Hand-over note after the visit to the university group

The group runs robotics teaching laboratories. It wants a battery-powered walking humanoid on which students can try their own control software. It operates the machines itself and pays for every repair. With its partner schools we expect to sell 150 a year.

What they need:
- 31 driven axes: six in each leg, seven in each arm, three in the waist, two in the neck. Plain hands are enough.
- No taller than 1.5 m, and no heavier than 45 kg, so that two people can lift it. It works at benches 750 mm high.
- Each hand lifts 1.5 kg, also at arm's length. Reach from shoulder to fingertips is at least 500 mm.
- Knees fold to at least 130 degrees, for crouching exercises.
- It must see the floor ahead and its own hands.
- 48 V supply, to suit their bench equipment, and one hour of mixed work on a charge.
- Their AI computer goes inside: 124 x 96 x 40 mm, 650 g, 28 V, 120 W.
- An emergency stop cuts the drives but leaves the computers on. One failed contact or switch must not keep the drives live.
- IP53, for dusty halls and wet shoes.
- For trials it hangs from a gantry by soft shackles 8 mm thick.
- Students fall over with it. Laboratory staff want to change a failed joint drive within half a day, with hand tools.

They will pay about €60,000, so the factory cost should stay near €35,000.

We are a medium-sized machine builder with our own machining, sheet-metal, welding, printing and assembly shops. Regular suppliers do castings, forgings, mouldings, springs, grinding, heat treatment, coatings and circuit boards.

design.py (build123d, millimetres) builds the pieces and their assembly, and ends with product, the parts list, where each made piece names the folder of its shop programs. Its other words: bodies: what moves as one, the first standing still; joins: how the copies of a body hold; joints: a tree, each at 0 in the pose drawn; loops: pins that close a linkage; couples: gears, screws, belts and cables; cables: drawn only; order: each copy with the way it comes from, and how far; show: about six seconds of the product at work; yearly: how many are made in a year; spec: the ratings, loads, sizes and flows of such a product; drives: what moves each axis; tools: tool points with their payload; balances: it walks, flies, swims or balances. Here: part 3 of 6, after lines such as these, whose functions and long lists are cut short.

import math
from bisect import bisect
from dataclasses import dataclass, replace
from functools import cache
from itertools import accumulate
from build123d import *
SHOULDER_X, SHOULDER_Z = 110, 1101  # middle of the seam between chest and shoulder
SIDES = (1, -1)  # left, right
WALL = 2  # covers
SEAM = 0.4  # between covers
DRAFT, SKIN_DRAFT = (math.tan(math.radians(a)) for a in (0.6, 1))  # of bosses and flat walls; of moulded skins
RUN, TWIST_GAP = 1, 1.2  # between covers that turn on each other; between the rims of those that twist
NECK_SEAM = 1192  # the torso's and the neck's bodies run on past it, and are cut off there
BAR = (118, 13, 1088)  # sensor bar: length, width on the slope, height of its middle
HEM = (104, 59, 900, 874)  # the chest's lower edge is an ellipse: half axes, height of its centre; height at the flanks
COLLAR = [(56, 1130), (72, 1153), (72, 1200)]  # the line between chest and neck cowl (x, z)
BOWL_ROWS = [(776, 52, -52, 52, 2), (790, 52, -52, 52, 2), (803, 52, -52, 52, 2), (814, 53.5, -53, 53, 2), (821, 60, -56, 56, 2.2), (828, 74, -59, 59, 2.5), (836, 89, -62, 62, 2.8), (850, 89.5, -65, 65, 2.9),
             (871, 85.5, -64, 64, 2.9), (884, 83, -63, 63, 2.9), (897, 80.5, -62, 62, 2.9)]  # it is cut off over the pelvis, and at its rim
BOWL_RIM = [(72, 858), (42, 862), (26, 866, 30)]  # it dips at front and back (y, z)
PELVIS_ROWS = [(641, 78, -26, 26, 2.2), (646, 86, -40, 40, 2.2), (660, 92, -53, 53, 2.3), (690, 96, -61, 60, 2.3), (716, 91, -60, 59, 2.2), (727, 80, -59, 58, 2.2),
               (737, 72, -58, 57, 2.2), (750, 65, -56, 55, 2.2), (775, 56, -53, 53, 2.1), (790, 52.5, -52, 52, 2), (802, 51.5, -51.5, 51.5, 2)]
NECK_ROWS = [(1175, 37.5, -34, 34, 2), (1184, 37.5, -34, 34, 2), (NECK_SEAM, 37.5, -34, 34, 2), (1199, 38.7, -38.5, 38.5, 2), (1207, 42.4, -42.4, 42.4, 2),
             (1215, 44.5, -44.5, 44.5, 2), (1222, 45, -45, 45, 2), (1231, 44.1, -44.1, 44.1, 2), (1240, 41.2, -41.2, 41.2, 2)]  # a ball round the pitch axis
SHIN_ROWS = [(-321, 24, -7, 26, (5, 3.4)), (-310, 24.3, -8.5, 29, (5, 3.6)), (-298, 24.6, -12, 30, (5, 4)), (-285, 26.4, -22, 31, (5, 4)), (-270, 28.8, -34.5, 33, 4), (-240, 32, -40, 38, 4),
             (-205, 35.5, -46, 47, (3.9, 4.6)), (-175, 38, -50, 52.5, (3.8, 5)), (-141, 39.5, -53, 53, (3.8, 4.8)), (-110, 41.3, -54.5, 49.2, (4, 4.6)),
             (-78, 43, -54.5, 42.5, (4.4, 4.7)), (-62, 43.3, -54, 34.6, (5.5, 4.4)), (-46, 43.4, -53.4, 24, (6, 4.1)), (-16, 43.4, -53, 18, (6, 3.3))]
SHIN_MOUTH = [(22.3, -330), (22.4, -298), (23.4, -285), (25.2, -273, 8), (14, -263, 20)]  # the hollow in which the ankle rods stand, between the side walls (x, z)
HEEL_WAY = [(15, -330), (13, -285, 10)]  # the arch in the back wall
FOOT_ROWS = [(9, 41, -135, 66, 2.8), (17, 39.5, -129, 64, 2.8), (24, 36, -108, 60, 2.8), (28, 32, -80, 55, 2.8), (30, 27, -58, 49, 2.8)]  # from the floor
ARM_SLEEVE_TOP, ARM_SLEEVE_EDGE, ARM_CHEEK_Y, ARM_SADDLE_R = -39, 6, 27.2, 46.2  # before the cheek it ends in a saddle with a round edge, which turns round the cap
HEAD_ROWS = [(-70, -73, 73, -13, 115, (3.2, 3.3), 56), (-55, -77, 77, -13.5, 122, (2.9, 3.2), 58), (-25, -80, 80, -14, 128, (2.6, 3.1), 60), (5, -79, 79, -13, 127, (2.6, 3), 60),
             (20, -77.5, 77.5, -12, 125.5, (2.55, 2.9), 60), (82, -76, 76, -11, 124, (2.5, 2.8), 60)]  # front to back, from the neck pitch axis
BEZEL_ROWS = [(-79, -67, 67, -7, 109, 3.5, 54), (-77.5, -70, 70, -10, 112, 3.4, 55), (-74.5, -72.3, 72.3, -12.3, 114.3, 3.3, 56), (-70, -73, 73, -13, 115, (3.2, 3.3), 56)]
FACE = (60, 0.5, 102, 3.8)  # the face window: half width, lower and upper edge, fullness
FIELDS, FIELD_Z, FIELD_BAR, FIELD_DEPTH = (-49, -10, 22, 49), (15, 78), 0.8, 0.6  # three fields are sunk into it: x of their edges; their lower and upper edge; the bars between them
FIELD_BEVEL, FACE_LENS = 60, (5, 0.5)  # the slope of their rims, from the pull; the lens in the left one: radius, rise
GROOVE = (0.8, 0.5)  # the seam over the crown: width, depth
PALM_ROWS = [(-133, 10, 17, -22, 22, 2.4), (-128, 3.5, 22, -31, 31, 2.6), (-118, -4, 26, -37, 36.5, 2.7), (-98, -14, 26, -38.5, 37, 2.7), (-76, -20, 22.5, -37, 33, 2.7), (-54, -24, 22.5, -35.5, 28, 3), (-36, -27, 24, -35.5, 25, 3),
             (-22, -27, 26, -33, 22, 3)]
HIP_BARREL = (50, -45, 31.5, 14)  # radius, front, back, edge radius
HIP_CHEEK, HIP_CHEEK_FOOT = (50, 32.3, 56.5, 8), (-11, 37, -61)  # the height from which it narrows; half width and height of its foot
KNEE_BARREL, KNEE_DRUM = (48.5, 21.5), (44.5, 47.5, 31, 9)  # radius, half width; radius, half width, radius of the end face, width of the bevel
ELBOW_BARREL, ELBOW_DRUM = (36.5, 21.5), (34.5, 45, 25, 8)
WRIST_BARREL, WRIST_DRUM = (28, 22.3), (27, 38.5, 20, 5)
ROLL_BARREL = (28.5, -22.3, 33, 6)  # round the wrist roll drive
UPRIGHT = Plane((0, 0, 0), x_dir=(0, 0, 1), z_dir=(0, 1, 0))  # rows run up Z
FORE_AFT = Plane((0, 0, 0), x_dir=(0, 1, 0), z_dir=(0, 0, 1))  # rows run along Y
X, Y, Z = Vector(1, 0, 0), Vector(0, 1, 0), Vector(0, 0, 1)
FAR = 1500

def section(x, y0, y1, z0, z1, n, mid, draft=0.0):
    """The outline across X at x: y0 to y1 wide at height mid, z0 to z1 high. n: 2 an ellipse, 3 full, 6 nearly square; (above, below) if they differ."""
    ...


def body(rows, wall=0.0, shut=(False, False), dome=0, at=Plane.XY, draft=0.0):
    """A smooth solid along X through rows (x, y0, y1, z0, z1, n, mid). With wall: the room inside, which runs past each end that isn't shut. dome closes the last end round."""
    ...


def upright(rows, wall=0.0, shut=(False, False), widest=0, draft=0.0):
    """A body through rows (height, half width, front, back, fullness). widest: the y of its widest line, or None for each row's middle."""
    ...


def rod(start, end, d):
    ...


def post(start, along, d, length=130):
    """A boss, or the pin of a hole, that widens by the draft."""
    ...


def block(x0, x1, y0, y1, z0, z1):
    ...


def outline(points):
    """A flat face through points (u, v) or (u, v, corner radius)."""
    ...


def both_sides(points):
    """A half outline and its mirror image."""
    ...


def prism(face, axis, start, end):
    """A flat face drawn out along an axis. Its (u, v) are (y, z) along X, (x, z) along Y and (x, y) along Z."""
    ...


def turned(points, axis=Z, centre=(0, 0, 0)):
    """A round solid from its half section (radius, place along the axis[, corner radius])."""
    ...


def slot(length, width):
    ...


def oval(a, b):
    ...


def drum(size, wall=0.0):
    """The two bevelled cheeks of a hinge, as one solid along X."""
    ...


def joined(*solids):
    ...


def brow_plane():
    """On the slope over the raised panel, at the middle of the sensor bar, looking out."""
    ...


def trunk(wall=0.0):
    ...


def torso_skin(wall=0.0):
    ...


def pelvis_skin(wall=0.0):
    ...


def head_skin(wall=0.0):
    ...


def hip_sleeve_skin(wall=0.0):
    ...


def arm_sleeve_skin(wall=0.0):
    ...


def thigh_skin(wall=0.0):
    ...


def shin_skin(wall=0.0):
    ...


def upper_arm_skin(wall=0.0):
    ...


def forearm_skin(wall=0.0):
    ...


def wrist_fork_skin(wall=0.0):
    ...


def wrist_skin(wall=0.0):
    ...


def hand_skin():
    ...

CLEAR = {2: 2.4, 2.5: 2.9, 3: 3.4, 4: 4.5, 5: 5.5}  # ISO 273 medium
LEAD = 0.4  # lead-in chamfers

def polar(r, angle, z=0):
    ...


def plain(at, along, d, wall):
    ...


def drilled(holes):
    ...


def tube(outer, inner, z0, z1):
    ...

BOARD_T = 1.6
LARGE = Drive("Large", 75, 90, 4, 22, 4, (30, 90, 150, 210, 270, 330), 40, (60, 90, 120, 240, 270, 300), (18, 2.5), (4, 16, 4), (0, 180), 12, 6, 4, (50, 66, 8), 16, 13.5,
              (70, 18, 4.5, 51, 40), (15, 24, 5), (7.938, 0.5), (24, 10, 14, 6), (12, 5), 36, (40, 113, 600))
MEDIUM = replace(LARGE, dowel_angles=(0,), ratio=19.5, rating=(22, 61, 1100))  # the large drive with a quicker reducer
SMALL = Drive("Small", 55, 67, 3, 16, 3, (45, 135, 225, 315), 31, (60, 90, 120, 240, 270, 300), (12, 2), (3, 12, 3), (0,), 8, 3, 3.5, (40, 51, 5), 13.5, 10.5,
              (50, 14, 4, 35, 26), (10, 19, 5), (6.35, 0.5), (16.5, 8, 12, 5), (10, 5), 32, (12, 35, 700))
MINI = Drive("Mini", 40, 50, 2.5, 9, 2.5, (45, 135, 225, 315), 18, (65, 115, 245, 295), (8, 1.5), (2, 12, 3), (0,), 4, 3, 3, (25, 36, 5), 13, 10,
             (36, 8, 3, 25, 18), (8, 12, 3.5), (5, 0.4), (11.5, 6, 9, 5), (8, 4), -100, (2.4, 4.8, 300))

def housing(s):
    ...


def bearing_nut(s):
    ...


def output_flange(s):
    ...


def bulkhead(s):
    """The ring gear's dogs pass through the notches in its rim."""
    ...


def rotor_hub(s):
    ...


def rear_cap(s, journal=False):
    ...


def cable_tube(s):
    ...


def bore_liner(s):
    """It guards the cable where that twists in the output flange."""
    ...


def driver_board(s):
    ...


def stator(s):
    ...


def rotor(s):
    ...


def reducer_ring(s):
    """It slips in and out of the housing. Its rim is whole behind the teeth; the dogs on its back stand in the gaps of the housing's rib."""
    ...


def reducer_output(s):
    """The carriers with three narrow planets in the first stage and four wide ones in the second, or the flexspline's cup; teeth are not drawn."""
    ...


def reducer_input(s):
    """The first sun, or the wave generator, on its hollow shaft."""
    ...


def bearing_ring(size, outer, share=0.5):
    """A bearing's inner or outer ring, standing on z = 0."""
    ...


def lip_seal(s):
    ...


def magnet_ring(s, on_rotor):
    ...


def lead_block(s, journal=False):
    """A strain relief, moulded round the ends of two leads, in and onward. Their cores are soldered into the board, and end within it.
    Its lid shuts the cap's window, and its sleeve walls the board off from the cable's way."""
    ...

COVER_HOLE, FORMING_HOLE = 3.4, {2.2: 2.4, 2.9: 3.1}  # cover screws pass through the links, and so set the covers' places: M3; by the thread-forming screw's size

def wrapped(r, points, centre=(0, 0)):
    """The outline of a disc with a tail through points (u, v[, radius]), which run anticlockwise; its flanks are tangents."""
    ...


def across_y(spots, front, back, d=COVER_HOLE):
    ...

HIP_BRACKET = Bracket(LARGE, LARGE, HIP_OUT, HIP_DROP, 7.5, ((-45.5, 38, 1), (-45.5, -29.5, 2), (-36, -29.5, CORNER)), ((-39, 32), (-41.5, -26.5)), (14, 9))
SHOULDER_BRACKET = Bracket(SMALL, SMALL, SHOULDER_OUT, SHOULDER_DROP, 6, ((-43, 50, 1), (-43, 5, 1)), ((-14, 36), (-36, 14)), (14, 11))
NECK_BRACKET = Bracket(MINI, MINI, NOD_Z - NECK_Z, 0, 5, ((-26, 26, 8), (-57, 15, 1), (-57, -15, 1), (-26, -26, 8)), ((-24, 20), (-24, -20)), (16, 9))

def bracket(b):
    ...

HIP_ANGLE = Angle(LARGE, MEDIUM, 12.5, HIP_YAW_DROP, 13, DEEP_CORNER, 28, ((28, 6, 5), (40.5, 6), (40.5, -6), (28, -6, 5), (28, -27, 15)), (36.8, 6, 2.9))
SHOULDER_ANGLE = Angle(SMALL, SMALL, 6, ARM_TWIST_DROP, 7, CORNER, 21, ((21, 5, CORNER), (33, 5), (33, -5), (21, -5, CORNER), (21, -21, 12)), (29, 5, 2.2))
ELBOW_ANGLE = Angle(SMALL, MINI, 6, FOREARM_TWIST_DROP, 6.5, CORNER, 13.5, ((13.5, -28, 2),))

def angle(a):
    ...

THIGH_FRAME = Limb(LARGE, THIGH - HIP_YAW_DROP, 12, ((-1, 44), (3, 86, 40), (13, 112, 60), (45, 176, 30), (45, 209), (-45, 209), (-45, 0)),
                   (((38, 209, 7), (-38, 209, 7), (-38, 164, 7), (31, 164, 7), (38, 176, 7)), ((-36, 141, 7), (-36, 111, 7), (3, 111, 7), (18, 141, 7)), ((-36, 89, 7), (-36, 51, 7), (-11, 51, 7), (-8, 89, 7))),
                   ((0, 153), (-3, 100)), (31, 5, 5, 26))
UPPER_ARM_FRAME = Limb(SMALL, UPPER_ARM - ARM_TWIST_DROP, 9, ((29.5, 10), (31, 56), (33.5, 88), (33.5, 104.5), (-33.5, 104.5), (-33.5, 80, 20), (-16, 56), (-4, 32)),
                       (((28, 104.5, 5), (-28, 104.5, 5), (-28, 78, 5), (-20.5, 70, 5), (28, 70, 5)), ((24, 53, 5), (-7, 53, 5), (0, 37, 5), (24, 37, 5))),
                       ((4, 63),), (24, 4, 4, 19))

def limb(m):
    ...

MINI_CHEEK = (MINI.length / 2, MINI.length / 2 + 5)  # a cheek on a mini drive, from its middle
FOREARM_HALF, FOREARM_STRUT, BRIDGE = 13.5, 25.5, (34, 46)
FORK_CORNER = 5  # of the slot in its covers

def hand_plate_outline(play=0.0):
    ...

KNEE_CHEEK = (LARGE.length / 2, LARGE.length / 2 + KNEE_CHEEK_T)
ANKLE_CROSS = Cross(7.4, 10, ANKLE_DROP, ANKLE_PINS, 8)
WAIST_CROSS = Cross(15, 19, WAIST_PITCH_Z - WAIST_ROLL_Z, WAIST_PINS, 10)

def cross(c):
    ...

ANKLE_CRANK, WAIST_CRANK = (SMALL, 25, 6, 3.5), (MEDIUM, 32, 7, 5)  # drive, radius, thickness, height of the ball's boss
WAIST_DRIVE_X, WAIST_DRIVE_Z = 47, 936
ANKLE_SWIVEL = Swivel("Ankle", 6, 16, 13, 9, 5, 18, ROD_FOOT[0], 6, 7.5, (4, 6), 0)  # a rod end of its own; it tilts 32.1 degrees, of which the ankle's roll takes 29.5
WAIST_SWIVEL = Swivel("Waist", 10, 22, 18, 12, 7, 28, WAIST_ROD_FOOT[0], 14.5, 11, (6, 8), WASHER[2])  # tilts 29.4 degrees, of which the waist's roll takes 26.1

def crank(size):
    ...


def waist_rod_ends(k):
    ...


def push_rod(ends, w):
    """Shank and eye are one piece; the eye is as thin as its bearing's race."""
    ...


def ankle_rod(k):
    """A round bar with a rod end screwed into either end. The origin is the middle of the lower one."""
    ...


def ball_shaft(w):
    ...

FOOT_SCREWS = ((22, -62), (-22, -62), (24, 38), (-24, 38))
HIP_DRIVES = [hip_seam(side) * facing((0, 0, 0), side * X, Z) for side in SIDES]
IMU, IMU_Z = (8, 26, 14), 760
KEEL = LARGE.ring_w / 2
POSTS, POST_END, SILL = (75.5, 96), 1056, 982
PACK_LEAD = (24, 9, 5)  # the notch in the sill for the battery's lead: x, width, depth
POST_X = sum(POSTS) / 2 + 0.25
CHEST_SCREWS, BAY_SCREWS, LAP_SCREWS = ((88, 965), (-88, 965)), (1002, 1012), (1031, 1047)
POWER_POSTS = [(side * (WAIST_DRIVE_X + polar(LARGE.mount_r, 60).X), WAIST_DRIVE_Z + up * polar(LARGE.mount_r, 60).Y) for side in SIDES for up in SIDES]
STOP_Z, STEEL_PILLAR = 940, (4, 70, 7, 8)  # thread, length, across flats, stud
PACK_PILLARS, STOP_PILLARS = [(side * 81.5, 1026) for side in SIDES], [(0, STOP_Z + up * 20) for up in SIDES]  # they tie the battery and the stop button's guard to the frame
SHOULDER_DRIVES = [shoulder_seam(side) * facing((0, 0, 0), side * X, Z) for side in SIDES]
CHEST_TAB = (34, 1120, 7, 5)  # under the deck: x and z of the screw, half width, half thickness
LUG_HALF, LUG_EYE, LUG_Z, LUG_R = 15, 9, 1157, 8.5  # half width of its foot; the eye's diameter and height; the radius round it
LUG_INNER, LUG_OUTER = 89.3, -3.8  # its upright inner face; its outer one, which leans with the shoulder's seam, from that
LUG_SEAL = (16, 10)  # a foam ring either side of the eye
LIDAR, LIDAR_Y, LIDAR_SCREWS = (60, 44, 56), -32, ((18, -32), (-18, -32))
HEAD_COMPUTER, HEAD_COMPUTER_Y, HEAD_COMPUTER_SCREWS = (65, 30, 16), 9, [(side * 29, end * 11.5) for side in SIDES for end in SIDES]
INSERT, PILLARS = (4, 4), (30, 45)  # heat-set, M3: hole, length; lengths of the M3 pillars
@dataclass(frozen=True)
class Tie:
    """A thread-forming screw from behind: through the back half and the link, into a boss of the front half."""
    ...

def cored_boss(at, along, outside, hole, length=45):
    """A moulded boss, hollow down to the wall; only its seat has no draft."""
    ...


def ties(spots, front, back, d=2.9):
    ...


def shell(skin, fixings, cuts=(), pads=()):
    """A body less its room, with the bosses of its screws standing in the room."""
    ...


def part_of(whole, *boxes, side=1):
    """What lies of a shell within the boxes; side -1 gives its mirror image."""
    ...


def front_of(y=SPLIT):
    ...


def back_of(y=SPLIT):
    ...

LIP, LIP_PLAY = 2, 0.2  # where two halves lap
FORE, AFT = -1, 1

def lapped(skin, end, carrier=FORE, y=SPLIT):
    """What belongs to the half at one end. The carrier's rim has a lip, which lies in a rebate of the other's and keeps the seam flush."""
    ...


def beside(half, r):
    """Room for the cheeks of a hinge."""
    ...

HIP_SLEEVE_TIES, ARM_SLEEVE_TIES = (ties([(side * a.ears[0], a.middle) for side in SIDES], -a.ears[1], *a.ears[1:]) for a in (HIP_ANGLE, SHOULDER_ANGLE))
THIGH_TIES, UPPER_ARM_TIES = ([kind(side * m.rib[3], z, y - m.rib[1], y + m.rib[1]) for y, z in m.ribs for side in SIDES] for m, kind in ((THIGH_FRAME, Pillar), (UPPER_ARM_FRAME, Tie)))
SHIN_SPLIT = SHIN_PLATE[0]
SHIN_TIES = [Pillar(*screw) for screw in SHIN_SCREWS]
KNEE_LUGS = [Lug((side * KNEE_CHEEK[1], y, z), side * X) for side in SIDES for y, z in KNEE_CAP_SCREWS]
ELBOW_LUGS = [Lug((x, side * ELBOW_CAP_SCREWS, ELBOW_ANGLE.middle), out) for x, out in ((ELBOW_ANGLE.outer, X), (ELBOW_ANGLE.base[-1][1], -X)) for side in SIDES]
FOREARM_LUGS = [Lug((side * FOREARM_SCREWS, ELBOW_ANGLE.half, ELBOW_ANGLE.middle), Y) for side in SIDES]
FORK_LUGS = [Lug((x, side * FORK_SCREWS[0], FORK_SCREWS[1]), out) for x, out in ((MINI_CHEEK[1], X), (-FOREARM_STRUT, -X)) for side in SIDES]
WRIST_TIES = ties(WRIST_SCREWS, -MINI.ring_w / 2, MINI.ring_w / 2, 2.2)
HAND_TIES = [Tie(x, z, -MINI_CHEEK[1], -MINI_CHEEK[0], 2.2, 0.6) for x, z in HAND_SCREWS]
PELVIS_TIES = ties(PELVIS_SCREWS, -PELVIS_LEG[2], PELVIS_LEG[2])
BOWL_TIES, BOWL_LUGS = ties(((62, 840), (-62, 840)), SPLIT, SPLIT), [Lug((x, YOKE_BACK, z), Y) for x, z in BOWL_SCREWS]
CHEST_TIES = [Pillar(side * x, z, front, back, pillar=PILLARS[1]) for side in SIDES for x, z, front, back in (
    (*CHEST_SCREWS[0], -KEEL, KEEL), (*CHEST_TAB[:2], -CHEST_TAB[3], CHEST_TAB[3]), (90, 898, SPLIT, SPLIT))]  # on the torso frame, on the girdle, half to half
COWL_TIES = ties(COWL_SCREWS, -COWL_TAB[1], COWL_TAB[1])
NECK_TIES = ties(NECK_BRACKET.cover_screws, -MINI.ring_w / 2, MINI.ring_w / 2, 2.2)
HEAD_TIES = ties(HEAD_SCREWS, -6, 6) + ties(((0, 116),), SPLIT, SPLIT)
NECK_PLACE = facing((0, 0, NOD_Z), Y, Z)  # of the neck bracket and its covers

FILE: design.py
@cache
def hip_sleeve_shell():
    return shell(hip_sleeve_skin, HIP_SLEEVE_TIES, [rod((0, -80, 0), (0, HIP_CHEEK[1] + 0.1, 0), 2 * (HIP_BARREL[0] + RUN))])


@cache
def arm_sleeve_shell():
    way_in = prism(wrapped(SMALL.can / 2 + RUN, [(side * (SHOULDER_ANGLE.half + 2), -ARM_SADDLE_R) for side in (-1, 1)]), "Y", 0, ARM_CHEEK_Y + WALL + 0.5)
    return shell(arm_sleeve_skin, ARM_SLEEVE_TIES, [rod((0, -80, 0), (0, ARM_CHEEK_Y, 0), 2 * ARM_SADDLE_R), way_in])


def sleeve_front(a):
    """The front half takes the strip that lies before the cheek."""
    return front_of().fuse(block(-a.half - 0.5, a.half + 0.5, 0, a.inner - 0.2, a.top, 0))


def sleeve_back(a):
    return back_of() - sleeve_front(a)


@cache
def thigh_shell():
    return shell(thigh_skin, THIGH_TIES, beside(KNEE_BARREL[1], KNEE_DRUM[0] + RUN))


def through_wall(points, end):
    """An opening in the shin's front or back wall, which narrows outward by the draft."""
    rim = lambda deep: Plane.XZ.offset(-SHIN_SPLIT - end * deep) * outline(both_sides([(x and x - deep * SKIN_DRAFT, z - deep * SKIN_DRAFT, *r) for x, z, *r in points]))
    return Solid.make_loft([rim(deep).outer_wire() for deep in (LIP + LIP_PLAY / 2, 60)], ruled=True)


@cache
def shin_shell():
    half = KNEE_BARREL[1] + 0.8
    brim = prism(outline([(-60, SHIN_ROWS[-1][0] - 30 * SKIN_DRAFT), (-30, SHIN_ROWS[-1][0]), (-30, 0), (-60, 0)]), "X", -60, 60)
    return shell(shin_skin, SHIN_TIES, [rod((-half, 0, 0), (half, 0, 0), 2 * (KNEE_BARREL[0] + RUN)), *beside(half - 1, KNEE_DRUM[0] + SEAM), through_wall(SHIN_MOUTH, FORE), through_wall(HEEL_WAY, AFT), brim])


def knee_cap(side):
    lugs = KNEE_LUGS[:2]
    whole = shell(lambda wall=0.0: drum(KNEE_DRUM, wall), lugs, [block(0, KNEE_CHEEK[1], -21, 27, -60, -10)])
    return part_of(whole, block(KNEE_BARREL[1] + 0.8, 80, -80, 80, -80, 80), side=side)


@cache
def upper_arm_shell():
    return shell(upper_arm_skin, UPPER_ARM_TIES, beside(ELBOW_BARREL[1], ELBOW_DRUM[0] + RUN))


ELBOW_SLOT, ELBOW_CAP_END = ELBOW_BARREL[1] + 0.8, -48


@cache
def forearm_shell():
    return shell(forearm_skin, ELBOW_LUGS + FOREARM_LUGS, [rod((-ELBOW_SLOT, 0, 0), (ELBOW_SLOT, 0, 0), 2 * (ELBOW_BARREL[0] + RUN))])


def make_forearm_cover():
    middle = prism(outline(both_sides([(60, -200), (60, ELBOW_CAP_END - SEAM), (ELBOW_SLOT - SEAM, ELBOW_CAP_END - SEAM), (ELBOW_SLOT - SEAM, 0)])), "Y", -80, 80)
    return part_of(forearm_shell(), middle)


def elbow_cap(side):
    return part_of(forearm_shell(), block(side * ELBOW_SLOT, side * 80, -80, 80, ELBOW_CAP_END, 80))


@cache
def wrist_fork_shell():
    """The slot in which the wrist swings has round corners, and a roof from either wall to the frame's bridge."""
    half, roof = WRIST_BARREL[1] + 0.6, lambda up: outline(both_sides([(60, -60), (60, 40 + up), (18, 31 + up, 20)]))
    way = prism(roof(0), "X", -half, half)
    way = way.fillet(FORK_CORNER, [edge for edge in way.edges() if edge.bounding_box().size.X < 0.1 and edge.bounding_box().min.Z > 0])
    eaves = [prism(roof(WALL), "X", -half - 1.2, half + 1.2) & block(-FAR, FAR, side * (FOREARM_HALF + RUN), side * FAR, 31 - FORK_CORNER, FAR) for side in SIDES]
    return shell(wrist_fork_skin, FORK_LUGS, [way], eaves)


@cache
def wrist_shell():
    return shell(wrist_skin, WRIST_TIES)


HAND_JOIN = -57  # where the wrist disc ends and the hand begins
PALM_WALL, PALM_ROOM, TANG_PLAY = 3, (-17, -104, -33), 0.25  # the hollow: its front, lower and upper end

def wrist_disc(side):
    with BuildPart() as part:
        add(hand_skin())
        add(block(-60, 60, -60, -MINI_CHEEK[0] - 0.1, HAND_JOIN, 60), mode=Mode.INTERSECT)
        add(prism(hand_plate_outline(TANG_PLAY), "Y", -MINI_CHEEK[1], 0), mode=Mode.SUBTRACT)
        add([tie.pilot() for tie in HAND_TIES], mode=Mode.SUBTRACT)
        if side < 0:
            mirror(about=Plane.YZ, mode=Mode.REPLACE)
    return part.part


def hand_piece(side):
    """The plain hand: one hollow piece with its fingers at rest, undriven. The hand plate's tang carries it."""
    front, low, high = PALM_ROOM
    with BuildPart() as part:
        add(hand_skin())
        add(block(-60, 60, -60, -MINI_CHEEK[0], HAND_JOIN - SEAM, 60), mode=Mode.SUBTRACT)
        add(rod((0, -40, 0), (0, 60, 0), 2 * (ROLL_BARREL[0] + RUN)), mode=Mode.SUBTRACT)
        add(prism(hand_plate_outline(TANG_PLAY), "Y", -MINI_CHEEK[1] - TANG_PLAY, -MINI_CHEEK[0]), mode=Mode.SUBTRACT)
        add(body(PALM_ROWS, PALM_WALL, at=UPRIGHT) & block(-60, 60, front, 60, low, high), mode=Mode.SUBTRACT)
        add(rod((0, 2, high - 1), (0, 2, 0), 16), mode=Mode.SUBTRACT)  # lets the powder out
        add([tie.well() for tie in HAND_TIES], mode=Mode.SUBTRACT)
        if side < 0:
            mirror(about=Plane.YZ, mode=Mode.REPLACE)
    return part.part


ANKLE_WELL = (30.5, -50, 31)  # the opening in the foot's cover: half width, from, to


def make_foot_cover():
    floor = FOOT_ROWS[0][0]
    with BuildPart() as room:
        add(upright(FOOT_ROWS, WALL, (False, True), None))
        add([rod((x, y, 0), (x, y, 40), 9) for x, y in FOOT_SCREWS], mode=Mode.SUBTRACT)
    with BuildPart() as part:
        add(upright(FOOT_ROWS, widest=None))
        add(room.part, mode=Mode.SUBTRACT)
        add(prism(outline(both_sides([(ANKLE_WELL[0], ANKLE_WELL[1], 10), (ANKLE_WELL[0], -20, 30), (ANKLE_WELL[0] - 6, ANKLE_WELL[2], 14)])), "Z", floor + 5, 40), mode=Mode.SUBTRACT)
        add([rod((x, y, floor), (x, y, floor + INSERT[1] + 3), INSERT[0]) for x, y in FOOT_SCREWS], mode=Mode.SUBTRACT)
    return part.part


def make_insert():
    with BuildPart() as part:
        add(tube(INSERT[0], 3, -INSERT[1], 0))
    return part.part


@cache
def pelvis_shell():
    return shell(pelvis_skin, PELVIS_TIES, [rod((0, 0, -8), (0, 0, 5), LARGE.can + 2 * RUN).moved(place) for place in HIP_DRIVES])


@cache
def bowl_shell():
    return shell(lambda wall=0.0: upright(BOWL_ROWS, wall), BOWL_TIES + BOWL_LUGS, [prism(outline(both_sides([(72, 910), *BOWL_RIM])), "X", -100, 100), block(-100, 100, -100, 100, 0, PELVIS_ROWS[-1][0] + TWIST_GAP)])


# Equipment in the torso
PACK_BACK = KEEL + STEEL_PILLAR[1]  # where the pillars end
BAY = (75, -47, PACK_BACK - 1, SILL, SILL + 81)  # half width, front, back, floor, roof
BAY_FRONT, BATTERY_PLAY = 4, 0.4
PACK_END, PACK_EAR = 96, (11, 5)  # 26 cells 21700 stand upright in five nested rows, behind the protection board; the ears' height and thickness
BAFFLE = (1018, 2, 30)  # it parts the chest, so that the air goes down through the AI computer: height, gap to the shells, end of the cables' slot
TERMINAL, TERMINAL_SCREWS = (28, 10, 12), (9, -9)  # the pack slides onto it: width, depth, height; x of its screws
TERMINAL_AT = (PACK_LEAD[0], BAY[1] + BAY_FRONT, SILL + WALL)
AI_COMPUTER, AI_Z, AI_STAND, AI_MARGIN = (124, 96, 40), 1025, 3, 10
BAY_PILOT = 6  # the screws' holes are blind, so that no point faces the pack
AI_SCREWS = [(side * 57, AI_Z + up * 26) for side in SIDES for up in SIDES]
MOTION_COMPUTER, MOTION_STAND, MOTION_SCREWS = (86, 56, 22), 5, [(side * 39, side * 24) for side in SIDES]
DEPTH_CAMERA, CAMERA_SCREWS, CAMERA_TILT = (112, 8, 14), ((35, -6), (-35, -6)), 15  # it looks down, at the floor and the hands
LENSES, BARREL = ((-47.5, 0), (-24, 6), (0, 0), (47.5, 0)), (6, 8, 4)  # in the sensor bar: x, length of the flat; diameter, length, depth under the camera's top
TAPE, TAPE_GAP, LEDGE = 2, 1.4, 4  # foam tape: its thickness, the gap that it seals; the ledges that it lies on
DOOR, DOOR_POST = (93, SILL - LEDGE, BAY[4] + LEDGE, 8), (60, BAY[2])  # half width, from, to, corner
DOOR_SCREWS = [(side * 82, z) for side in SIDES for z in (BAY[3] + 9, BAY[4] - 9)]
# Three fans seal against the floor of a well in the back, and blow in. The air comes through louvre and filter, and leaves under the hem
FAN, FAN_PITCH, FAN_Y, FAN_Z = (40, 20, 38), 32, 68, 1092  # side, depth, bore
FANS = [(k * (FAN[0] + 1), FAN_Z) for k in (-1, 0, 1)]
FAN_SCREWS = [(x + side * FAN_PITCH / 2, z + up * FAN_PITCH / 2) for x, z in FANS for side in SIDES for up in SIDES]
WELL, FILTER = (71, FAN_Z - 21, FAN_Z + 21, 3), (76, 81)  # half width, from, to, corner; the filter's two faces
SLATS = (5.5, 1.2, 25, 9)  # pitch, thickness, fall toward the outside, depth
LOUVRE_TIES = [Tie(side * 66, FAN_Z, FILTER[1], FILTER[1], spare=4.3) for side in SIDES]  # their bosses are cored down to the well's floor
GUARD = (56, 50, 3.5, 31.5)  # the cup in which the stop button lies, under its rim: outside, inside, floor, height
GUARD_COLLAR = 104  # where the back shell's collar round it begins
POWER_BUTTON, CHARGE_SOCKET, SPEAKER = (56, 105, 943), (0, 98.5, 892), (-56, 98, 943)
PANEL_PARTS = {"Power button": POWER_BUTTON, "Charge socket": CHARGE_SOCKET}
PANEL_T = 2.5
POWER_BOARD, POWER_STAND, PILLAR_WAY = (146, 82), PILLARS[0], 10  # the guard's pillars pass through it
POWER_PORTS = {"battery": (PACK_LEAD[0], 970, False), "left leg": (17, 895, True), "right leg": (-17, 895, True), "waist yaw": (0, 901, False), "charge": (44, 906, False),
               "left arm": (65, 937, False), "right arm": (-65, 937, False), "left waist": (65, 917, False), "right waist": (-65, 917, False),
               "neck": (-73, 958, True), "motion computer": (73, 955, True), "AI computer": (-65, 927, False), "fans": (57, 973, False), "LiDAR": (48, 973, False),
               "first stop": (28, 940, False), "second stop": (28, 950, False), "power button": (44, 928, False), "speaker": (-44, 972, False)}  # x, z; True: the connector lies at the edge
BUS_PLUG_PEG, WIDE_PLUG_PEGS = (5.1, 0, 3), (2.9, 9.9, 1.65)  # from the edge, either side, hole
RELAY, RELAY_AT = (29, 27), (-22, 961)  # side, height; x, z
RELAY_PINS = [(u - RELAY_AT[0], v + RELAY_AT[1] - WAIST_DRIVE_Z, d) for u, v, d in ((-8.4, 0, 1.8), (8.4, 0, 1.8), (0, 9, 4.5), (0, -9, 4.5))]  # on the board, with their holes: coil, then contact
DOOR_TIES = ties(DOOR_SCREWS, DOOR_POST[1], DOOR_POST[1])  # their bosses take M3 screws, into inserts, as the door is opened often


def opening(size, start, play=0.0, draft=DRAFT):
    """A rounded opening from y = start toward the back, which widens by the draft; play makes it smaller."""
    half, low, high, corner = size
    rim = lambda y, less: Plane.XZ.offset(-y) * outline(both_sides([(half - less, low + less, corner - less), (half - less, high - less, corner - less)]))
    return Solid.make_loft([rim(y, play - (y - start) * draft).outer_wire() for y in (start, 120)], ruled=True)


def door_prism(play=0.0):
    return opening(DOOR, DOOR_POST[1], play)


def collar_prism(play=0.0):
    return prism(outline(both_sides([(x - play, z + play) for x, z in COLLAR])), "Y", -120, 120)


def layer(region, outer, inner):
    """What lies of a region between two depths under the torso's skin."""
    return (trunk(outer) & region) - trunk(inner)


def collar_band(outer, inner):
    """Between two lines along the cowl's seam, by their distance inward of it."""
    return (collar_prism(outer) - collar_prism(inner)) & block(-FAR, FAR, -FAR, FAR, 0, NECK_SEAM)


@cache
def torso_shell():
    hem = prism(Pos(0, HEM[2]) * oval(*HEM[:2]), "Y", -150, 150)
    skirt = block(-150, 150, -150, 150, 800, HEM[3]) - hem
    sockets = [rod((0, 0, -8), (0, 0, 5), SMALL.can + 2 * RUN).moved(place) for place in SHOULDER_DRIVES]
    lugs = [prism(Pos(0, LUG_Z) * slot(LUG_EYE + 1 + LIP, LUG_EYE + 1), "X", side * (LUG_INNER - 8), side * SHOULDER_X) for side in SIDES]
    ribs = [block(-DOOR_SCREWS[0][0], DOOR_SCREWS[0][0], PACK_END + 1, 120, z - 1, z + 1) for _, z in DOOR_SCREWS[:2]]
    ribs += [prism(Pos(side * CHEST_TAB[0], 0) * outline(both_sides([(3.8, FAN_Y), (3.8 + (120 - FAN_Y) * DRAFT, 120)])), "Z", WELL[2], CHEST_TAB[1]) for side in SIDES]  # from the well to the screws' towers over it
    pads = [*(post((x, y - PANEL_T, z), Y, 26) for x, y, z in PANEL_PARTS.values()), cored_boss(SPEAKER, Y, 36, 33.4), post((0, GUARD_COLLAR, STOP_Z), Y, GUARD[0] + 2 * (TAPE_GAP + WALL)),
            opening(WELL, FAN_Y, -WALL), *(tie.tower() for tie in DOOR_TIES), *ribs]
    return shell(torso_skin, CHEST_TIES + COWL_TIES, [skirt, *sockets, *lugs, block(-60, 60, -60, 60, NECK_SEAM, FAR)], pads)


BAR_T, BAR_PANE, LENS_SINK = 1, 1.5, 0.4  # the window's seat is this deep, the window this thick, and this much less before a lens


def bar_recess():
    """The window's seat, open toward the front, and the opening behind it."""
    seat, opening = (brow_plane().offset(-BAR_T) * slot(BAR[0] + grow, BAR[1] + grow) for grow in (0.4, -2.2))
    return joined(Solid.extrude(seat, brow_plane().z_dir * 4), Solid.extrude(seat, -Y * 6), Solid.extrude(opening, Y * 4))


def button_seats():
    return [turned([(0, -PANEL_T), (8.1, -PANEL_T), (8.1, 0), (11.5, 0), (11.5 + 20 * DRAFT, 20), (0, 20)], Y, at) for at in PANEL_PARTS.values()]


def make_chest_shell():
    with BuildPart() as part:
        add(part_of(torso_shell(), lapped(torso_skin, FORE, AFT)))
        add([collar_prism(), bar_recess()], mode=Mode.SUBTRACT)
    return part.part


def make_sensor_window():
    """Unbroken, and clear to infrared. Its wall is thinner before each lens."""
    with BuildPart() as part:
        with BuildSketch():
            SlotOverall(*BAR[:2])
        extrude(amount=BAR_PANE)
        with BuildSketch(Plane.XY.offset(BAR_PANE)):
            for x, flat in LENSES:
                with Locations((x, 0)):
                    SlotOverall(BARREL[0] + 2 + flat, BARREL[0] + 2) if flat else Circle(BARREL[0] / 2 + 1)
        extrude(amount=-LENS_SINK, taper=FIELD_BEVEL, mode=Mode.SUBTRACT)
    return part.part


def air_well():
    """On its floor stand the bosses of the fans' screws, on which the filter lies, and the two that hold the louvre."""
    with BuildPart() as part:
        add(opening(WELL, FAN_Y + WALL))
        add([post((x, FILTER[0], z), -Y, 5.8) for x, z in FAN_SCREWS], mode=Mode.SUBTRACT)
        add([tie.bosses()[0] for tie in LOUVRE_TIES], mode=Mode.SUBTRACT)
        add([tie.pilot() for tie in LOUVRE_TIES])
    return part.part.solid()


def door_rebate():
    return door_prism() - trunk(WALL + TAPE_GAP)


def make_back_shell():
    with BuildPart() as part:
        add(part_of(torso_shell(), lapped(torso_skin, AFT, AFT)))
        add(layer(door_prism(-WALL), WALL / 2, 2 * WALL + TAPE_GAP))
        for cut in (collar_prism(), door_rebate(), opening(DOOR, DOOR_POST[1] - 1, LEDGE, 0), air_well(), post((0, 115, STOP_Z), -Y, GUARD[0] + 2 * TAPE_GAP - 0.2, 15), button_seats()):
            add(cut, mode=Mode.SUBTRACT)
        add([rod((x, FAN_Y, z), (x, FAN_Y + WALL, z), FAN[2]) for x, z in FANS], mode=Mode.SUBTRACT)
        add([rod((x, FAN_Y, z), (x, FILTER[0] - 1.5, z), 2.3) for x, z in FAN_SCREWS], mode=Mode.SUBTRACT)
        x, y, z = SPEAKER
        add([rod((x + p.X, y, z + p.Y), (x + p.X, 120, z + p.Y), 3.5) for p in (Vector(), *(polar(9, a) for a in range(0, 360, 45)))], mode=Mode.SUBTRACT)
    return part.part


def make_louvre():
    """Its slats overlap and shed spray outward; its rim holds the filter."""
    (pitch, t, fall, depth), (half, low, high, _) = SLATS, WELL
    behind = trunk().moved(Pos(0, -depth, 0))
    with BuildPart() as gaps:
        add(opening(WELL, FILTER[1], WALL + 0.3))
        for k in range(-4, 4):
            add(block(-half, half, -30, 30, -t / 2, t / 2).moved(Pos(0, 99, FAN_Z + k * pitch) * Rot(-fall, 0, 0)) - behind, mode=Mode.SUBTRACT)
        add([block(x - t / 2, x + t / 2, FILTER[1], 120, low, high) for x in (FANS[0][0] / 2, FANS[2][0] / 2)], mode=Mode.SUBTRACT)
        add([tie.tower() for tie in LOUVRE_TIES], mode=Mode.SUBTRACT)
    with BuildPart() as part:
        add(opening(WELL, FILTER[1], 0.3) & trunk())
        add(gaps.part, mode=Mode.SUBTRACT)
        add([tie.well() for tie in LOUVRE_TIES], mode=Mode.SUBTRACT)
    return part.part


def make_air_filter():
    """Open-cell foam, washable."""
    half, low, high, corner = WELL
    with BuildPart() as part:
        with BuildSketch():
            RectangleRounded(2 * half, high - low, corner)
            with Locations([(math.copysign(half, tie.x), 0) for tie in LOUVRE_TIES]):
                SlotCenterToCenter(2 * (half - LOUVRE_TIES[0].x), 6, mode=Mode.SUBTRACT)
        extrude(amount=FILTER[1] - FILTER[0])
    return part.part


def guard_section():
    outside, inside, floor, height = GUARD
    r, bore = outside / 2, 8.1
    return [(bore, 0), (r - LEAD, 0), (r, LEAD), (r, height - 1), (r - 1, height), (inside / 2 + LEAD, height), (inside / 2, height - LEAD), (inside / 2, floor), (bore, floor)]


def guard_holes():
    return [plain((0, z - STOP_Z, 0), Z, CLEAR[STEEL_PILLAR[0]], GUARD[2]) for _, z in STOP_PILLARS]


def make_stop_guard():
    """A blow on the button or a fall on the back goes through it and its pillars into the frame."""
    with BuildPart() as part:
        add(turned(guard_section()))
        add(drilled(guard_holes()), mode=Mode.SUBTRACT)
    return part.part


# The tapes are drawn as they are stuck on, before they are squeezed
def make_guard_seal():
    with BuildPart() as part:
        add(tube(GUARD[0] + 2 * TAPE, GUARD[0], GUARD_COLLAR + 1 - PACK_BACK, GUARD_COLLAR + 6 - PACK_BACK))
    return part.part


def make_door_seal():
    with BuildPart() as part:
        add(layer(door_prism(SEAM) - door_prism(LEDGE - 0.6), WALL, WALL + TAPE))
    return part.part


def make_lug_seal():
    with BuildPart() as part:
        add(tube(*LUG_SEAL, 0, TAPE))
    return part.part


def cowl_seal(half):
    with BuildPart() as part:
        add(layer(collar_band(-LEDGE, -0.5) & half, WALL + TAPE_GAP - TAPE, WALL + TAPE_GAP))
    return part.part


UPSTAND = (29, 30.7, 1)  # inside the neck cover's rim, it turns spray back: radii, how far it laps


@cache
def cowl_shell():
    """Its ledge lies under the chest's and the back's edge."""
    inner, outer, lap = UPSTAND
    with BuildPart() as part:
        add(part_of(torso_shell(), collar_prism(SEAM)))
        add(layer(collar_band(SEAM, SEAM + WALL), WALL / 2, 2 * WALL + TAPE_GAP))
        add(layer(collar_band(-LEDGE, WALL), WALL + TAPE_GAP, 2 * WALL + TAPE_GAP))
        add(trunk(WALL / 2) & tube(100, 2 * inner, NECK_SEAM - WALL, NECK_SEAM))
        add(tube(2 * outer, 2 * inner, NECK_SEAM, NECK_SEAM + TWIST_GAP + lap))
    return part.part


def make_battery_door():
    with BuildPart() as part:
        add(part_of(torso_shell(), door_prism(SEAM)))
        add([tie.well() for tie in DOOR_TIES], mode=Mode.SUBTRACT)
    return part.part


@cache
def neck_shell():
    return shell(lambda wall=0.0: upright(NECK_ROWS, wall).moved(NECK_PLACE.inverse()), NECK_TIES, [block(-60, 60, -60, 60, 0, NECK_SEAM + TWIST_GAP).moved(NECK_PLACE.inverse())])


FACE_Y, FACE_T = HEAD_ROWS[0][0], 2
NECK_WELL, NECK_FELT = (47, 52, -15), (3, -8, -5)  # the collar round the neck's ball: radius, radius and height of its mouth
DISPLAY, DISPLAY_AT, FACE_CAMERA_AT = (72, 58, 4), (-12, 46), (35, 48)  # (x, z) from the neck pitch axis


def face_outline(y, grow=0.0):
    half, low, high, n = FACE
    return FORE_AFT * section(y, -half - grow, half + grow, low - grow, high + grow, n, (low + high) / 2 + 2)


@cache
def head_shell():
    (x, z), (width, height, _) = DISPLAY_AT, DISPLAY
    windows = [block(x - width / 2 + 3, x + width / 2 - 3, -80, -60, z - height / 2 + 3, z + height / 2 - 3), block(-26, 26, -80, -60, 79, 96), rod((FACE_CAMERA_AT[0], -80, FACE_CAMERA_AT[1]), (FACE_CAMERA_AT[0], -60, FACE_CAMERA_AT[1]), 9)]
    (r, mouth, floor), (_, low, high) = NECK_WELL, NECK_FELT
    collar = turned([(0, floor), (mouth + 3, floor), (mouth + 3, low - 3), (r + WALL, high - 1), (r + WALL, high + 1), (0, high + 1)])
    well = turned([(0, floor - 1), (mouth + 1, floor - 1), (r, low - 1), (r, high + 2), (0, high + 2)])
    crown = block(-GROOVE[0] / 2, GROOVE[0] / 2, -80, 0, 105, 140) - head_skin().moved(Pos(0, 0, -GROOVE[1]))
    return shell(head_skin, HEAD_TIES, [well, *windows, crown], [collar])


def neck_seal(half):
    """It wipes the neck's ball as the head nods."""
    t, low, high = NECK_FELT
    with BuildPart() as part:
        add(tube(2 * NECK_WELL[0], 2 * (NECK_WELL[0] - t), low, high) & half)
    return part.part


def make_bezel():
    with BuildPart() as part:
        add(body(BEZEL_ROWS, at=FORE_AFT))
        add(Solid.make_loft([face_outline(-80, 6), face_outline(-78, 2.8), face_outline(-75, 0.9), face_outline(FACE_Y - FACE_T, 0.2), face_outline(FACE_Y + 1, 0.2)]), mode=Mode.SUBTRACT)
    return part.part


def make_face_window():
    """One smoked visor. Its wall is thinner before the display and the camera."""
    (x, z), (r, rise), floor = FACE_CAMERA_AT, FACE_LENS, FIELD_DEPTH - FACE_T
    with BuildPart() as part:
        add(Solid.extrude(Face(face_outline(0)), -Y * FACE_T))
        with BuildSketch(Plane.XZ.offset(FACE_T)):
            for left, right in zip(FIELDS, FIELDS[1:]):
                with Locations(((left + right) / 2, sum(FIELD_Z) / 2)):
                    RectangleRounded(right - left - FIELD_BAR, FIELD_Z[1] - FIELD_Z[0], 2)
        extrude(amount=-FIELD_DEPTH, taper=FIELD_BEVEL, mode=Mode.SUBTRACT)
        with BuildSketch(Plane((x, floor, z), z_dir=-Y)):
            Circle(r)
        extrude(amount=rise, taper=FIELD_BEVEL + 10)
    return part.part


def terminal_screws():
    return [(TERMINAL_AT[0] + x, TERMINAL_AT[2] + TERMINAL[2] / 2) for x in TERMINAL_SCREWS]


def make_battery_terminal():
    width, depth, height = TERMINAL
    with BuildPart() as part:
        Box(width, depth, height, align=(Align.CENTER, Align.MIN, Align.MIN))
        add([rod((x, 0, height / 2), (x, depth - 2, height / 2), 2.3) for x in TERMINAL_SCREWS], mode=Mode.SUBTRACT)
    return part.part


def camera_place():
    """Its back. The lenses stand just behind the sensor window."""
    return Pos(brow_plane().offset(-BAR_T).origin) * Rot(CAMERA_TILT, 0, 0) * Pos(0, BARREL[0] / 2 + BARREL[1] + DEPTH_CAMERA[1], 0)


def baffle(side):
    (z, gap, slot_end), (half, front, back, _, _), free, beside = BAFFLE, BAY, KEEL + 0.5, AI_COMPUTER[0] / 2 + 0.5
    plan = [(half - 1, front + 1), (beside, front + 1), (beside, -120), (120, -120), (120, -free), (half, -free), (half, free), (POSTS[1], free), (POSTS[1], slot_end), (120, slot_end),
            (120, back - gap), (half - 1, back - gap)]
    return prism(outline([(side * x, y) for x, y in plan]), "Z", z, z + WALL) & torso_skin(WALL + gap)


def make_battery_bay():
    half, front, back, floor, roof = BAY
    pilot = lambda at, along, depth: rod(at, Vector(at) + along * depth, 2.3)
    with BuildPart() as part:
        add(prism(outline(both_sides([(half, floor, 5), (half, roof, 5)])), "Y", front, back))
        add([rod((x, 0, z), (x, 32, z), 9).moved(camera_place()) & front_of(front + 1) for x, z in CAMERA_SCREWS])  # these carry the depth camera
        add(prism(outline(both_sides([(42, roof - 1), (42, BAR[2] + 12, 6)])), "Y", front, front + BAY_FRONT))
        add(prism(outline(both_sides([(28, roof + 4, 4), (28, BAR[2] + 6, 4)])), "Y", front, front + BAY_FRONT), mode=Mode.SUBTRACT)  # air
        for side in SIDES:
            add(block(side * (half - 1), side * (POST_X + 6), KEEL, KEEL + 4, BAY_SCREWS[0] - 6, BAY_SCREWS[1] + 6))
            add(baffle(side))
        for x, z in DOOR_SCREWS:
            side = math.copysign(1, x)
            add(prism(wrapped(4, [(side * (half - 1), z + side * 5), (side * (half - 1), z - side * 5)], (x, z)), "Y", *DOOR_POST))
        add([rod((x, front, z), (x, front - AI_STAND, z), 8) for x, z in AI_SCREWS])
        add([rod((x, y, roof), (x, y, roof + MOTION_STAND), 8) for x, y in MOTION_SCREWS])
        add(prism(outline(both_sides([(half - WALL, floor + WALL, 3), (half - WALL, roof - WALL, 3)])), "Y", front + BAY_FRONT, back), mode=Mode.SUBTRACT)
        add(prism(outline([(-32, floor + 14, 8), (0, floor + 14, 8), (0, roof - 14, 8), (-32, roof - 14, 8)]), "X", -half, half), mode=Mode.SUBTRACT)  # air
        add(rod((0, TERMINAL[1] / 2, 0), (0, TERMINAL[1] / 2, -WALL), PACK_LEAD[1]).moved(Pos(TERMINAL_AT)), mode=Mode.SUBTRACT)
        add([rod((x, front, z), (x, front + BAY_FRONT, z), COVER_HOLE) for x, z in terminal_screws()], mode=Mode.SUBTRACT)
        add([*(pilot((x, front - AI_STAND, z), Y, BAY_PILOT) for x, z in AI_SCREWS), *(pilot((x, y, roof + MOTION_STAND), -Z, BAY_PILOT) for x, y in MOTION_SCREWS), *(rod((x, DOOR_POST[1], z), (x, DOOR_POST[1] - INSERT[1] - 3, z), INSERT[0]) for x, z in DOOR_SCREWS)], mode=Mode.SUBTRACT)
        add([pilot((x, 0, z), Y, 10).moved(camera_place()) for x, z in CAMERA_SCREWS], mode=Mode.SUBTRACT)
        add(drilled(across_y([(side * POST_X, z) for side in SIDES for z in BAY_SCREWS], KEEL, KEEL + 4)), mode=Mode.SUBTRACT)
    return part.part


def make_battery():
    """Two screws through its ears hold it on its terminal."""
    (half, front, _, floor, roof), (high, t), (x, z) = BAY, PACK_EAR, PACK_PILLARS[0]
    inset = WALL + BATTERY_PLAY
    with BuildPart() as part:
        add(prism(outline(both_sides([(half - inset, floor + WALL, 4), (half - inset, roof - inset, 4)])), "Y", front + BAY_FRONT + BATTERY_PLAY, PACK_END))
        add(prism(Pos(0, z) * slot(2 * x + high, high), "Y", PACK_BACK, PACK_BACK + t))
        add(drilled(across_y(PACK_PILLARS, PACK_BACK, PACK_BACK + t, CLEAR[STEEL_PILLAR[0]])), mode=Mode.SUBTRACT)
        add(prism(Pos(0, roof - 17) * slot(70, 16), "Y", PACK_END - 3, PACK_END), mode=Mode.SUBTRACT)
        add(prism(Pos(0, roof - 22) * slot(80, 26), "Y", PACK_END - 13, PACK_END - 3), mode=Mode.SUBTRACT)  # the fingers hook behind the grip's lip
        with Locations(TERMINAL_AT):  # its contacts; the blades that enter them are not drawn
            Box(TERMINAL[0] + 2 * BATTERY_PLAY, TERMINAL[1], TERMINAL[2] + BATTERY_PLAY, align=(Align.CENTER, Align.MIN, Align.MIN), mode=Mode.SUBTRACT)
    return part.part


EAR_T = 4


def finned_unit(size, screws, margin, fins):
    """A computer module: its base with screw ears, under a finned heat sink."""
    length, width, height = size
    with BuildPart() as part:
        Box(length, width, EAR_T, align=(Align.CENTER, Align.CENTER, Align.MIN))
        Box(length - 2 * margin, width, height, align=(Align.CENTER, Align.CENTER, Align.MIN))
        with Locations((0, 0, height)):
            with GridLocations((length - 2 * margin) / 11, 0, 10, 1):
                Box(4, width, 2 * fins, mode=Mode.SUBTRACT)
        add([rod((x, y, 0), (x, y, EAR_T), 3.2) for x, y in screws], mode=Mode.SUBTRACT)
    return part.part


def make_ai_computer():
    return finned_unit(AI_COMPUTER, [(x, z - AI_Z) for x, z in AI_SCREWS], AI_MARGIN, 17)


def make_motion_computer():
    return finned_unit(MOTION_COMPUTER, MOTION_SCREWS, 8, 10)


def make_head_computer():
    length, width, height = HEAD_COMPUTER
    with BuildPart() as part:
        with BuildSketch():
            RectangleRounded(length, width, 3)
            with Locations(*HEAD_COMPUTER_SCREWS):
                Circle(CLEAR[2.5] / 2, mode=Mode.SUBTRACT)
        extrude(amount=BOARD_T)
        Box(length - 14, width, height, align=(Align.CENTER, Align.CENTER, Align.MIN))
    return part.part


def make_depth_camera():
    (length, depth, height), (d, reach, top) = DEPTH_CAMERA, BARREL
    with BuildPart() as part:
        add(prism(outline(both_sides([(length / 2, top - height, 3), (length / 2, top, 3)])), "Y", -depth, 0))
        with BuildSketch(Plane.XZ.offset(depth)):
            for x, flat in LENSES:
                with Locations((x, 0)):
                    SlotOverall(d + flat, d) if flat else Circle(d / 2)
        extrude(amount=reach)
        add([rod((x, 0, z), (x, -depth, z), COVER_HOLE) for x, z in CAMERA_SCREWS], mode=Mode.SUBTRACT)
    return part.part


def make_lidar():
    width, depth, height = LIDAR
    with BuildPart() as part:
        add(prism(outline(both_sides([(width / 2, -depth / 2, 6), (width / 2, depth / 2, 6)])), "Z", 0, height))
        add(block(-24, 24, -depth / 2, 1 - depth / 2, height - 19, height - 4), mode=Mode.SUBTRACT)
        add([rod((x, 0, 0), (x, 0, 6), 3) for x, _ in LIDAR_SCREWS], mode=Mode.SUBTRACT)
    return part.part


def make_display():
    with BuildPart() as part:
        Box(DISPLAY[0], DISPLAY[2], DISPLAY[1], align=(Align.CENTER, Align.MIN, Align.CENTER))
    return part.part


def make_face_camera():
    with BuildPart() as part:
        Box(16, 8, 16, align=(Align.CENTER, Align.MIN, Align.CENTER))
        add(rod((0, 0, 0), (0, LIP_PLAY - WALL, 0), 8))
    return part.part


def make_inertial_unit():
    with BuildPart() as part:
        add(block(0, 3.5, -IMU[1] / 2, IMU[1] / 2, -IMU[2] / 2, IMU[2] / 2))
        add(block(0, IMU[0], -7, 7, -IMU[2] / 2, IMU[2] / 2))
        add([rod((0, side * 10, 0), (3.5, side * 10, 0), CLEAR[2.5]) for side in SIDES], mode=Mode.SUBTRACT)
    return part.part


def make_fan():
    size, depth, duct = FAN
    with BuildPart() as part:
        with BuildSketch():
            RectangleRounded(size, size, 4)
            Circle(duct / 2, mode=Mode.SUBTRACT)
            with GridLocations(FAN_PITCH, FAN_PITCH, 2, 2):
                Circle(1.7, mode=Mode.SUBTRACT)
            Circle(10)
            with PolarLocations(14.5, 7):
                Rectangle(10, 1.2)
        extrude(amount=depth)
    return part.part


def make_speaker():
    with BuildPart() as part:
        add(turned([(0, 1), (15, 0.2), (15, 0), (18, 0), (18, 2), (10, 3.5), (8, 5.5), (0, 5.5)]))
    return part.part


def make_stop_button():
    with BuildPart() as part:
        add(turned([(0, -34), (7.9, -34), (7.9, -9.5), (8, -9.5), (8, 0), (10, 0), (10, 5), (7, 5), (7, 13), (15, 13), (15, 27, 8), (0, 27)]))
    return part.part


def make_power_button():
    with BuildPart() as part:
        add(turned([(0, -22), (7, -22), (7, -12), (8, -12), (8, 0), (9, 0), (9, 1.5, 0.8), (0, 1.5)]))
    return part.part


def make_charge_socket():
    with BuildPart() as part:
        add(turned([(0, -13), (6, -13), (6, -9.5), (8, -9.5), (8, 0), (9.5, 0), (9.5, 2), (8, 2), (8, 7), (6.3, 7), (6.3, -1), (0, -1)]))
        with GridLocations(6, 0, 2, 1):
            Cylinder(1.25, 9)
    return part.part


def make_button_nut():
    with BuildPart() as part:
        with BuildSketch():
            RegularPolygon(9.5, 6, major_radius=False)
            Circle(8, mode=Mode.SUBTRACT)
        extrude(amount=3)
    return part.part


def pillar(length, d=3, across=5.5, stud=6):
    with BuildPart() as part:
        with BuildSketch():
            RegularPolygon(across / 2, 6, major_radius=False)
        extrude(amount=length)
        add(rod((0, 0, 0), (0, 0, -stud), d))
        add(rod((0, 0, length), (0, 0, length - stud - 1), d), mode=Mode.SUBTRACT)
    return part.part


def make_steel_pillar():
    d, length, across, stud = STEEL_PILLAR
    return pillar(length, d, across, stud)


def make_drive_relay():
    """Its four pins are soldered into the power board, and are not drawn"""
    with BuildPart() as part:
        Box(RELAY[0], RELAY[0], RELAY[1], align=(Align.CENTER, Align.CENTER, Align.MIN))
        fillet(part.edges().filter_by(Axis.Z), 2)
    return part.part


def make_standoff():
    return pillar(PILLARS[0])


def make_long_standoff():
    return pillar(PILLARS[1])


def make_power_board():
    with BuildPart() as part:
        with BuildSketch():
            RectangleRounded(*POWER_BOARD, 4)
            with Locations([(x, z - WAIST_DRIVE_Z) for x, z in POWER_POSTS]):
                Circle(1.6, mode=Mode.SUBTRACT)
            with Locations([(-x, z - WAIST_DRIVE_Z) for x, z in STOP_PILLARS]):
                Circle(PILLAR_WAY / 2, mode=Mode.SUBTRACT)
            for x, y, d in RELAY_PINS:
                with Locations((x, y)):
                    Circle(d / 2, mode=Mode.SUBTRACT)
            for name, (x, z, lying) in POWER_PORTS.items():  # the connectors' pegs
                inset, spread, d = WIDE_PLUG_PEGS if name == "motion computer" else BUS_PLUG_PEG
                if lying and not name.endswith("leg"):
                    with Locations([(math.copysign(inset, x) - x, z - WAIST_DRIVE_Z + dz) for dz in {spread, -spread}]):
                        Circle(d / 2, mode=Mode.SUBTRACT)
        extrude(amount=BOARD_T)
    return part.part


# ---------------------------------------------------------------- the pieces of each family
def make_large_housing():
    return housing(LARGE)


def make_large_bearing_nut():
    return bearing_nut(LARGE)


def make_large_output_flange():
    return output_flange(LARGE)


def make_large_bulkhead():
    return bulkhead(LARGE)


def make_large_rotor_hub():
    return rotor_hub(LARGE)


def make_large_cap():
    return rear_cap(LARGE)


def make_large_cable_tube():
    return cable_tube(LARGE)


def make_large_driver_board():
    return driver_board(LARGE)


def make_large_stator():
    return stator(LARGE)


def make_large_rotor():
    return rotor(LARGE)


def make_large_rotor_bearing_outer():
    return bearing_ring(LARGE.ball, True, 0.32)


def make_large_rotor_bearing_inner():
    return bearing_ring(LARGE.ball, False, 0.32)


def make_large_output_bearing_outer():
    return bearing_ring(LARGE.bearing, True)


def make_large_output_bearing_inner():
    return bearing_ring(LARGE.bearing, False)


def make_large_lip_seal():
    return lip_seal(LARGE)


def make_large_rotor_encoder_ring():
    return magnet_ring(LARGE, True)


def make_large_output_encoder_ring():
    return magnet_ring(LARGE, False)


def make_knee_lead_block():
    return lead_block(LARGE, True)


def make_large_lead_block():
    return lead_block(LARGE)

def make_large_bore_liner():
    return bore_liner(LARGE)


def make_small_housing():
    return housing(SMALL)


def make_small_bearing_nut():
    return bearing_nut(SMALL)


def make_small_output_flange():
    return output_flange(SMALL)


def make_small_bulkhead():
    return bulkhead(SMALL)


def make_small_rotor_hub():
    return rotor_hub(SMALL)


def make_small_cap():
    return rear_cap(SMALL)


def make_small_cable_tube():
    return cable_tube(SMALL)


def make_small_driver_board():
    return driver_board(SMALL)


def make_small_stator():
    return stator(SMALL)


def make_small_rotor():
    return rotor(SMALL)


def make_small_rotor_bearing_outer():
    return bearing_ring(SMALL.ball, True, 0.32)


def make_small_rotor_bearing_inner():
    return bearing_ring(SMALL.ball, False, 0.32)


def make_small_output_bearing_outer():
    return bearing_ring(SMALL.bearing, True)


def make_small_output_bearing_inner():
    return bearing_ring(SMALL.bearing, False)


def make_small_lip_seal():
    return lip_seal(SMALL)


def make_small_rotor_encoder_ring():
    return magnet_ring(SMALL, True)


def make_small_output_encoder_ring():
    return magnet_ring(SMALL, False)


def make_small_lead_block():
    return lead_block(SMALL)


def make_small_bore_liner():
    return bore_liner(SMALL)


def make_mini_housing():
    return housing(MINI)


def make_mini_bearing_nut():
    return bearing_nut(MINI)


def make_mini_output_flange():
    return output_flange(MINI)


def make_mini_bulkhead():
    return bulkhead(MINI)


def make_mini_rotor_hub():
    return rotor_hub(MINI)


def make_mini_cap():
    return rear_cap(MINI)


def make_mini_cable_tube():
    return cable_tube(MINI)


def make_mini_driver_board():
    return driver_board(MINI)


def make_mini_stator():
    return stator(MINI)


def make_mini_rotor():
    return rotor(MINI)


def make_mini_rotor_bearing_outer():
    return bearing_ring(MINI.ball, True, 0.32)


def make_mini_rotor_bearing_inner():
    return bearing_ring(MINI.ball, False, 0.32)


def make_mini_output_bearing_outer():
    return bearing_ring(MINI.bearing, True)


def make_mini_output_bearing_inner():
    return bearing_ring(MINI.bearing, False)


def make_mini_lip_seal():
    return lip_seal(MINI)


def make_mini_rotor_encoder_ring():
    return magnet_ring(MINI, True)


def make_mini_output_encoder_ring():
    return magnet_ring(MINI, False)


def make_mini_lead_block():
    return lead_block(MINI)


def make_mini_bore_liner():
    return bore_liner(MINI)


def make_large_reducer_ring():
    return reducer_ring(LARGE)


def make_large_reducer_output():
    return reducer_output(LARGE)


def make_large_reducer_input():
    return reducer_input(LARGE)


def make_medium_reducer_ring():
    return reducer_ring(MEDIUM)


def make_medium_reducer_output():
    return reducer_output(MEDIUM)


def make_medium_reducer_input():
    return reducer_input(MEDIUM)


def make_small_reducer_ring():
    return reducer_ring(SMALL)


def make_small_reducer_output():
    return reducer_output(SMALL)


def make_small_reducer_input():
    return reducer_input(SMALL)


def make_mini_reducer_ring():
    return reducer_ring(MINI)


def make_mini_reducer_output():
    return reducer_output(MINI)


def make_mini_reducer_input():
    return reducer_input(MINI)


def make_knee_drive_cap():
    return rear_cap(LARGE, True)


def make_hip_bracket():
    return bracket(HIP_BRACKET)


def make_hip_angle():
    return angle(HIP_ANGLE)


def make_thigh_frame():
    return limb(THIGH_FRAME)


def make_ankle_crank():
    return crank(ANKLE_CRANK)


def make_ankle_ball_shaft():
    return ball_shaft(ANKLE_SWIVEL)


def make_waist_ball_shaft():
    return ball_shaft(WAIST_SWIVEL)


def make_waist_crank():
    return crank(WAIST_CRANK)


def make_shoulder_bracket():
    return bracket(SHOULDER_BRACKET)


def make_shoulder_angle():
    return angle(SHOULDER_ANGLE)


def make_upper_arm_frame():
    return limb(UPPER_ARM_FRAME)


def make_elbow_angle():
    return angle(ELBOW_ANGLE)


def make_neck_bracket():
    return bracket(NECK_BRACKET)


def make_ankle_cross():
    return cross(ANKLE_CROSS)


def make_waist_cross():
    return cross(WAIST_CROSS)


def make_long_ankle_rod():
    return ankle_rod(0)


def make_short_ankle_rod():
    return ankle_rod(1)


def make_waist_rod():
    return push_rod(waist_rod_ends(0), WAIST_SWIVEL)


def make_hip_sleeve_front():
    return part_of(hip_sleeve_shell(), sleeve_front(HIP_ANGLE))


def make_hip_sleeve_back():
    return part_of(hip_sleeve_shell(), sleeve_back(HIP_ANGLE))


def make_thigh_cover_front():
    return part_of(thigh_shell(), lapped(thigh_skin, FORE, AFT))


def make_thigh_cover_back():
    return part_of(thigh_shell(), lapped(thigh_skin, AFT, AFT))
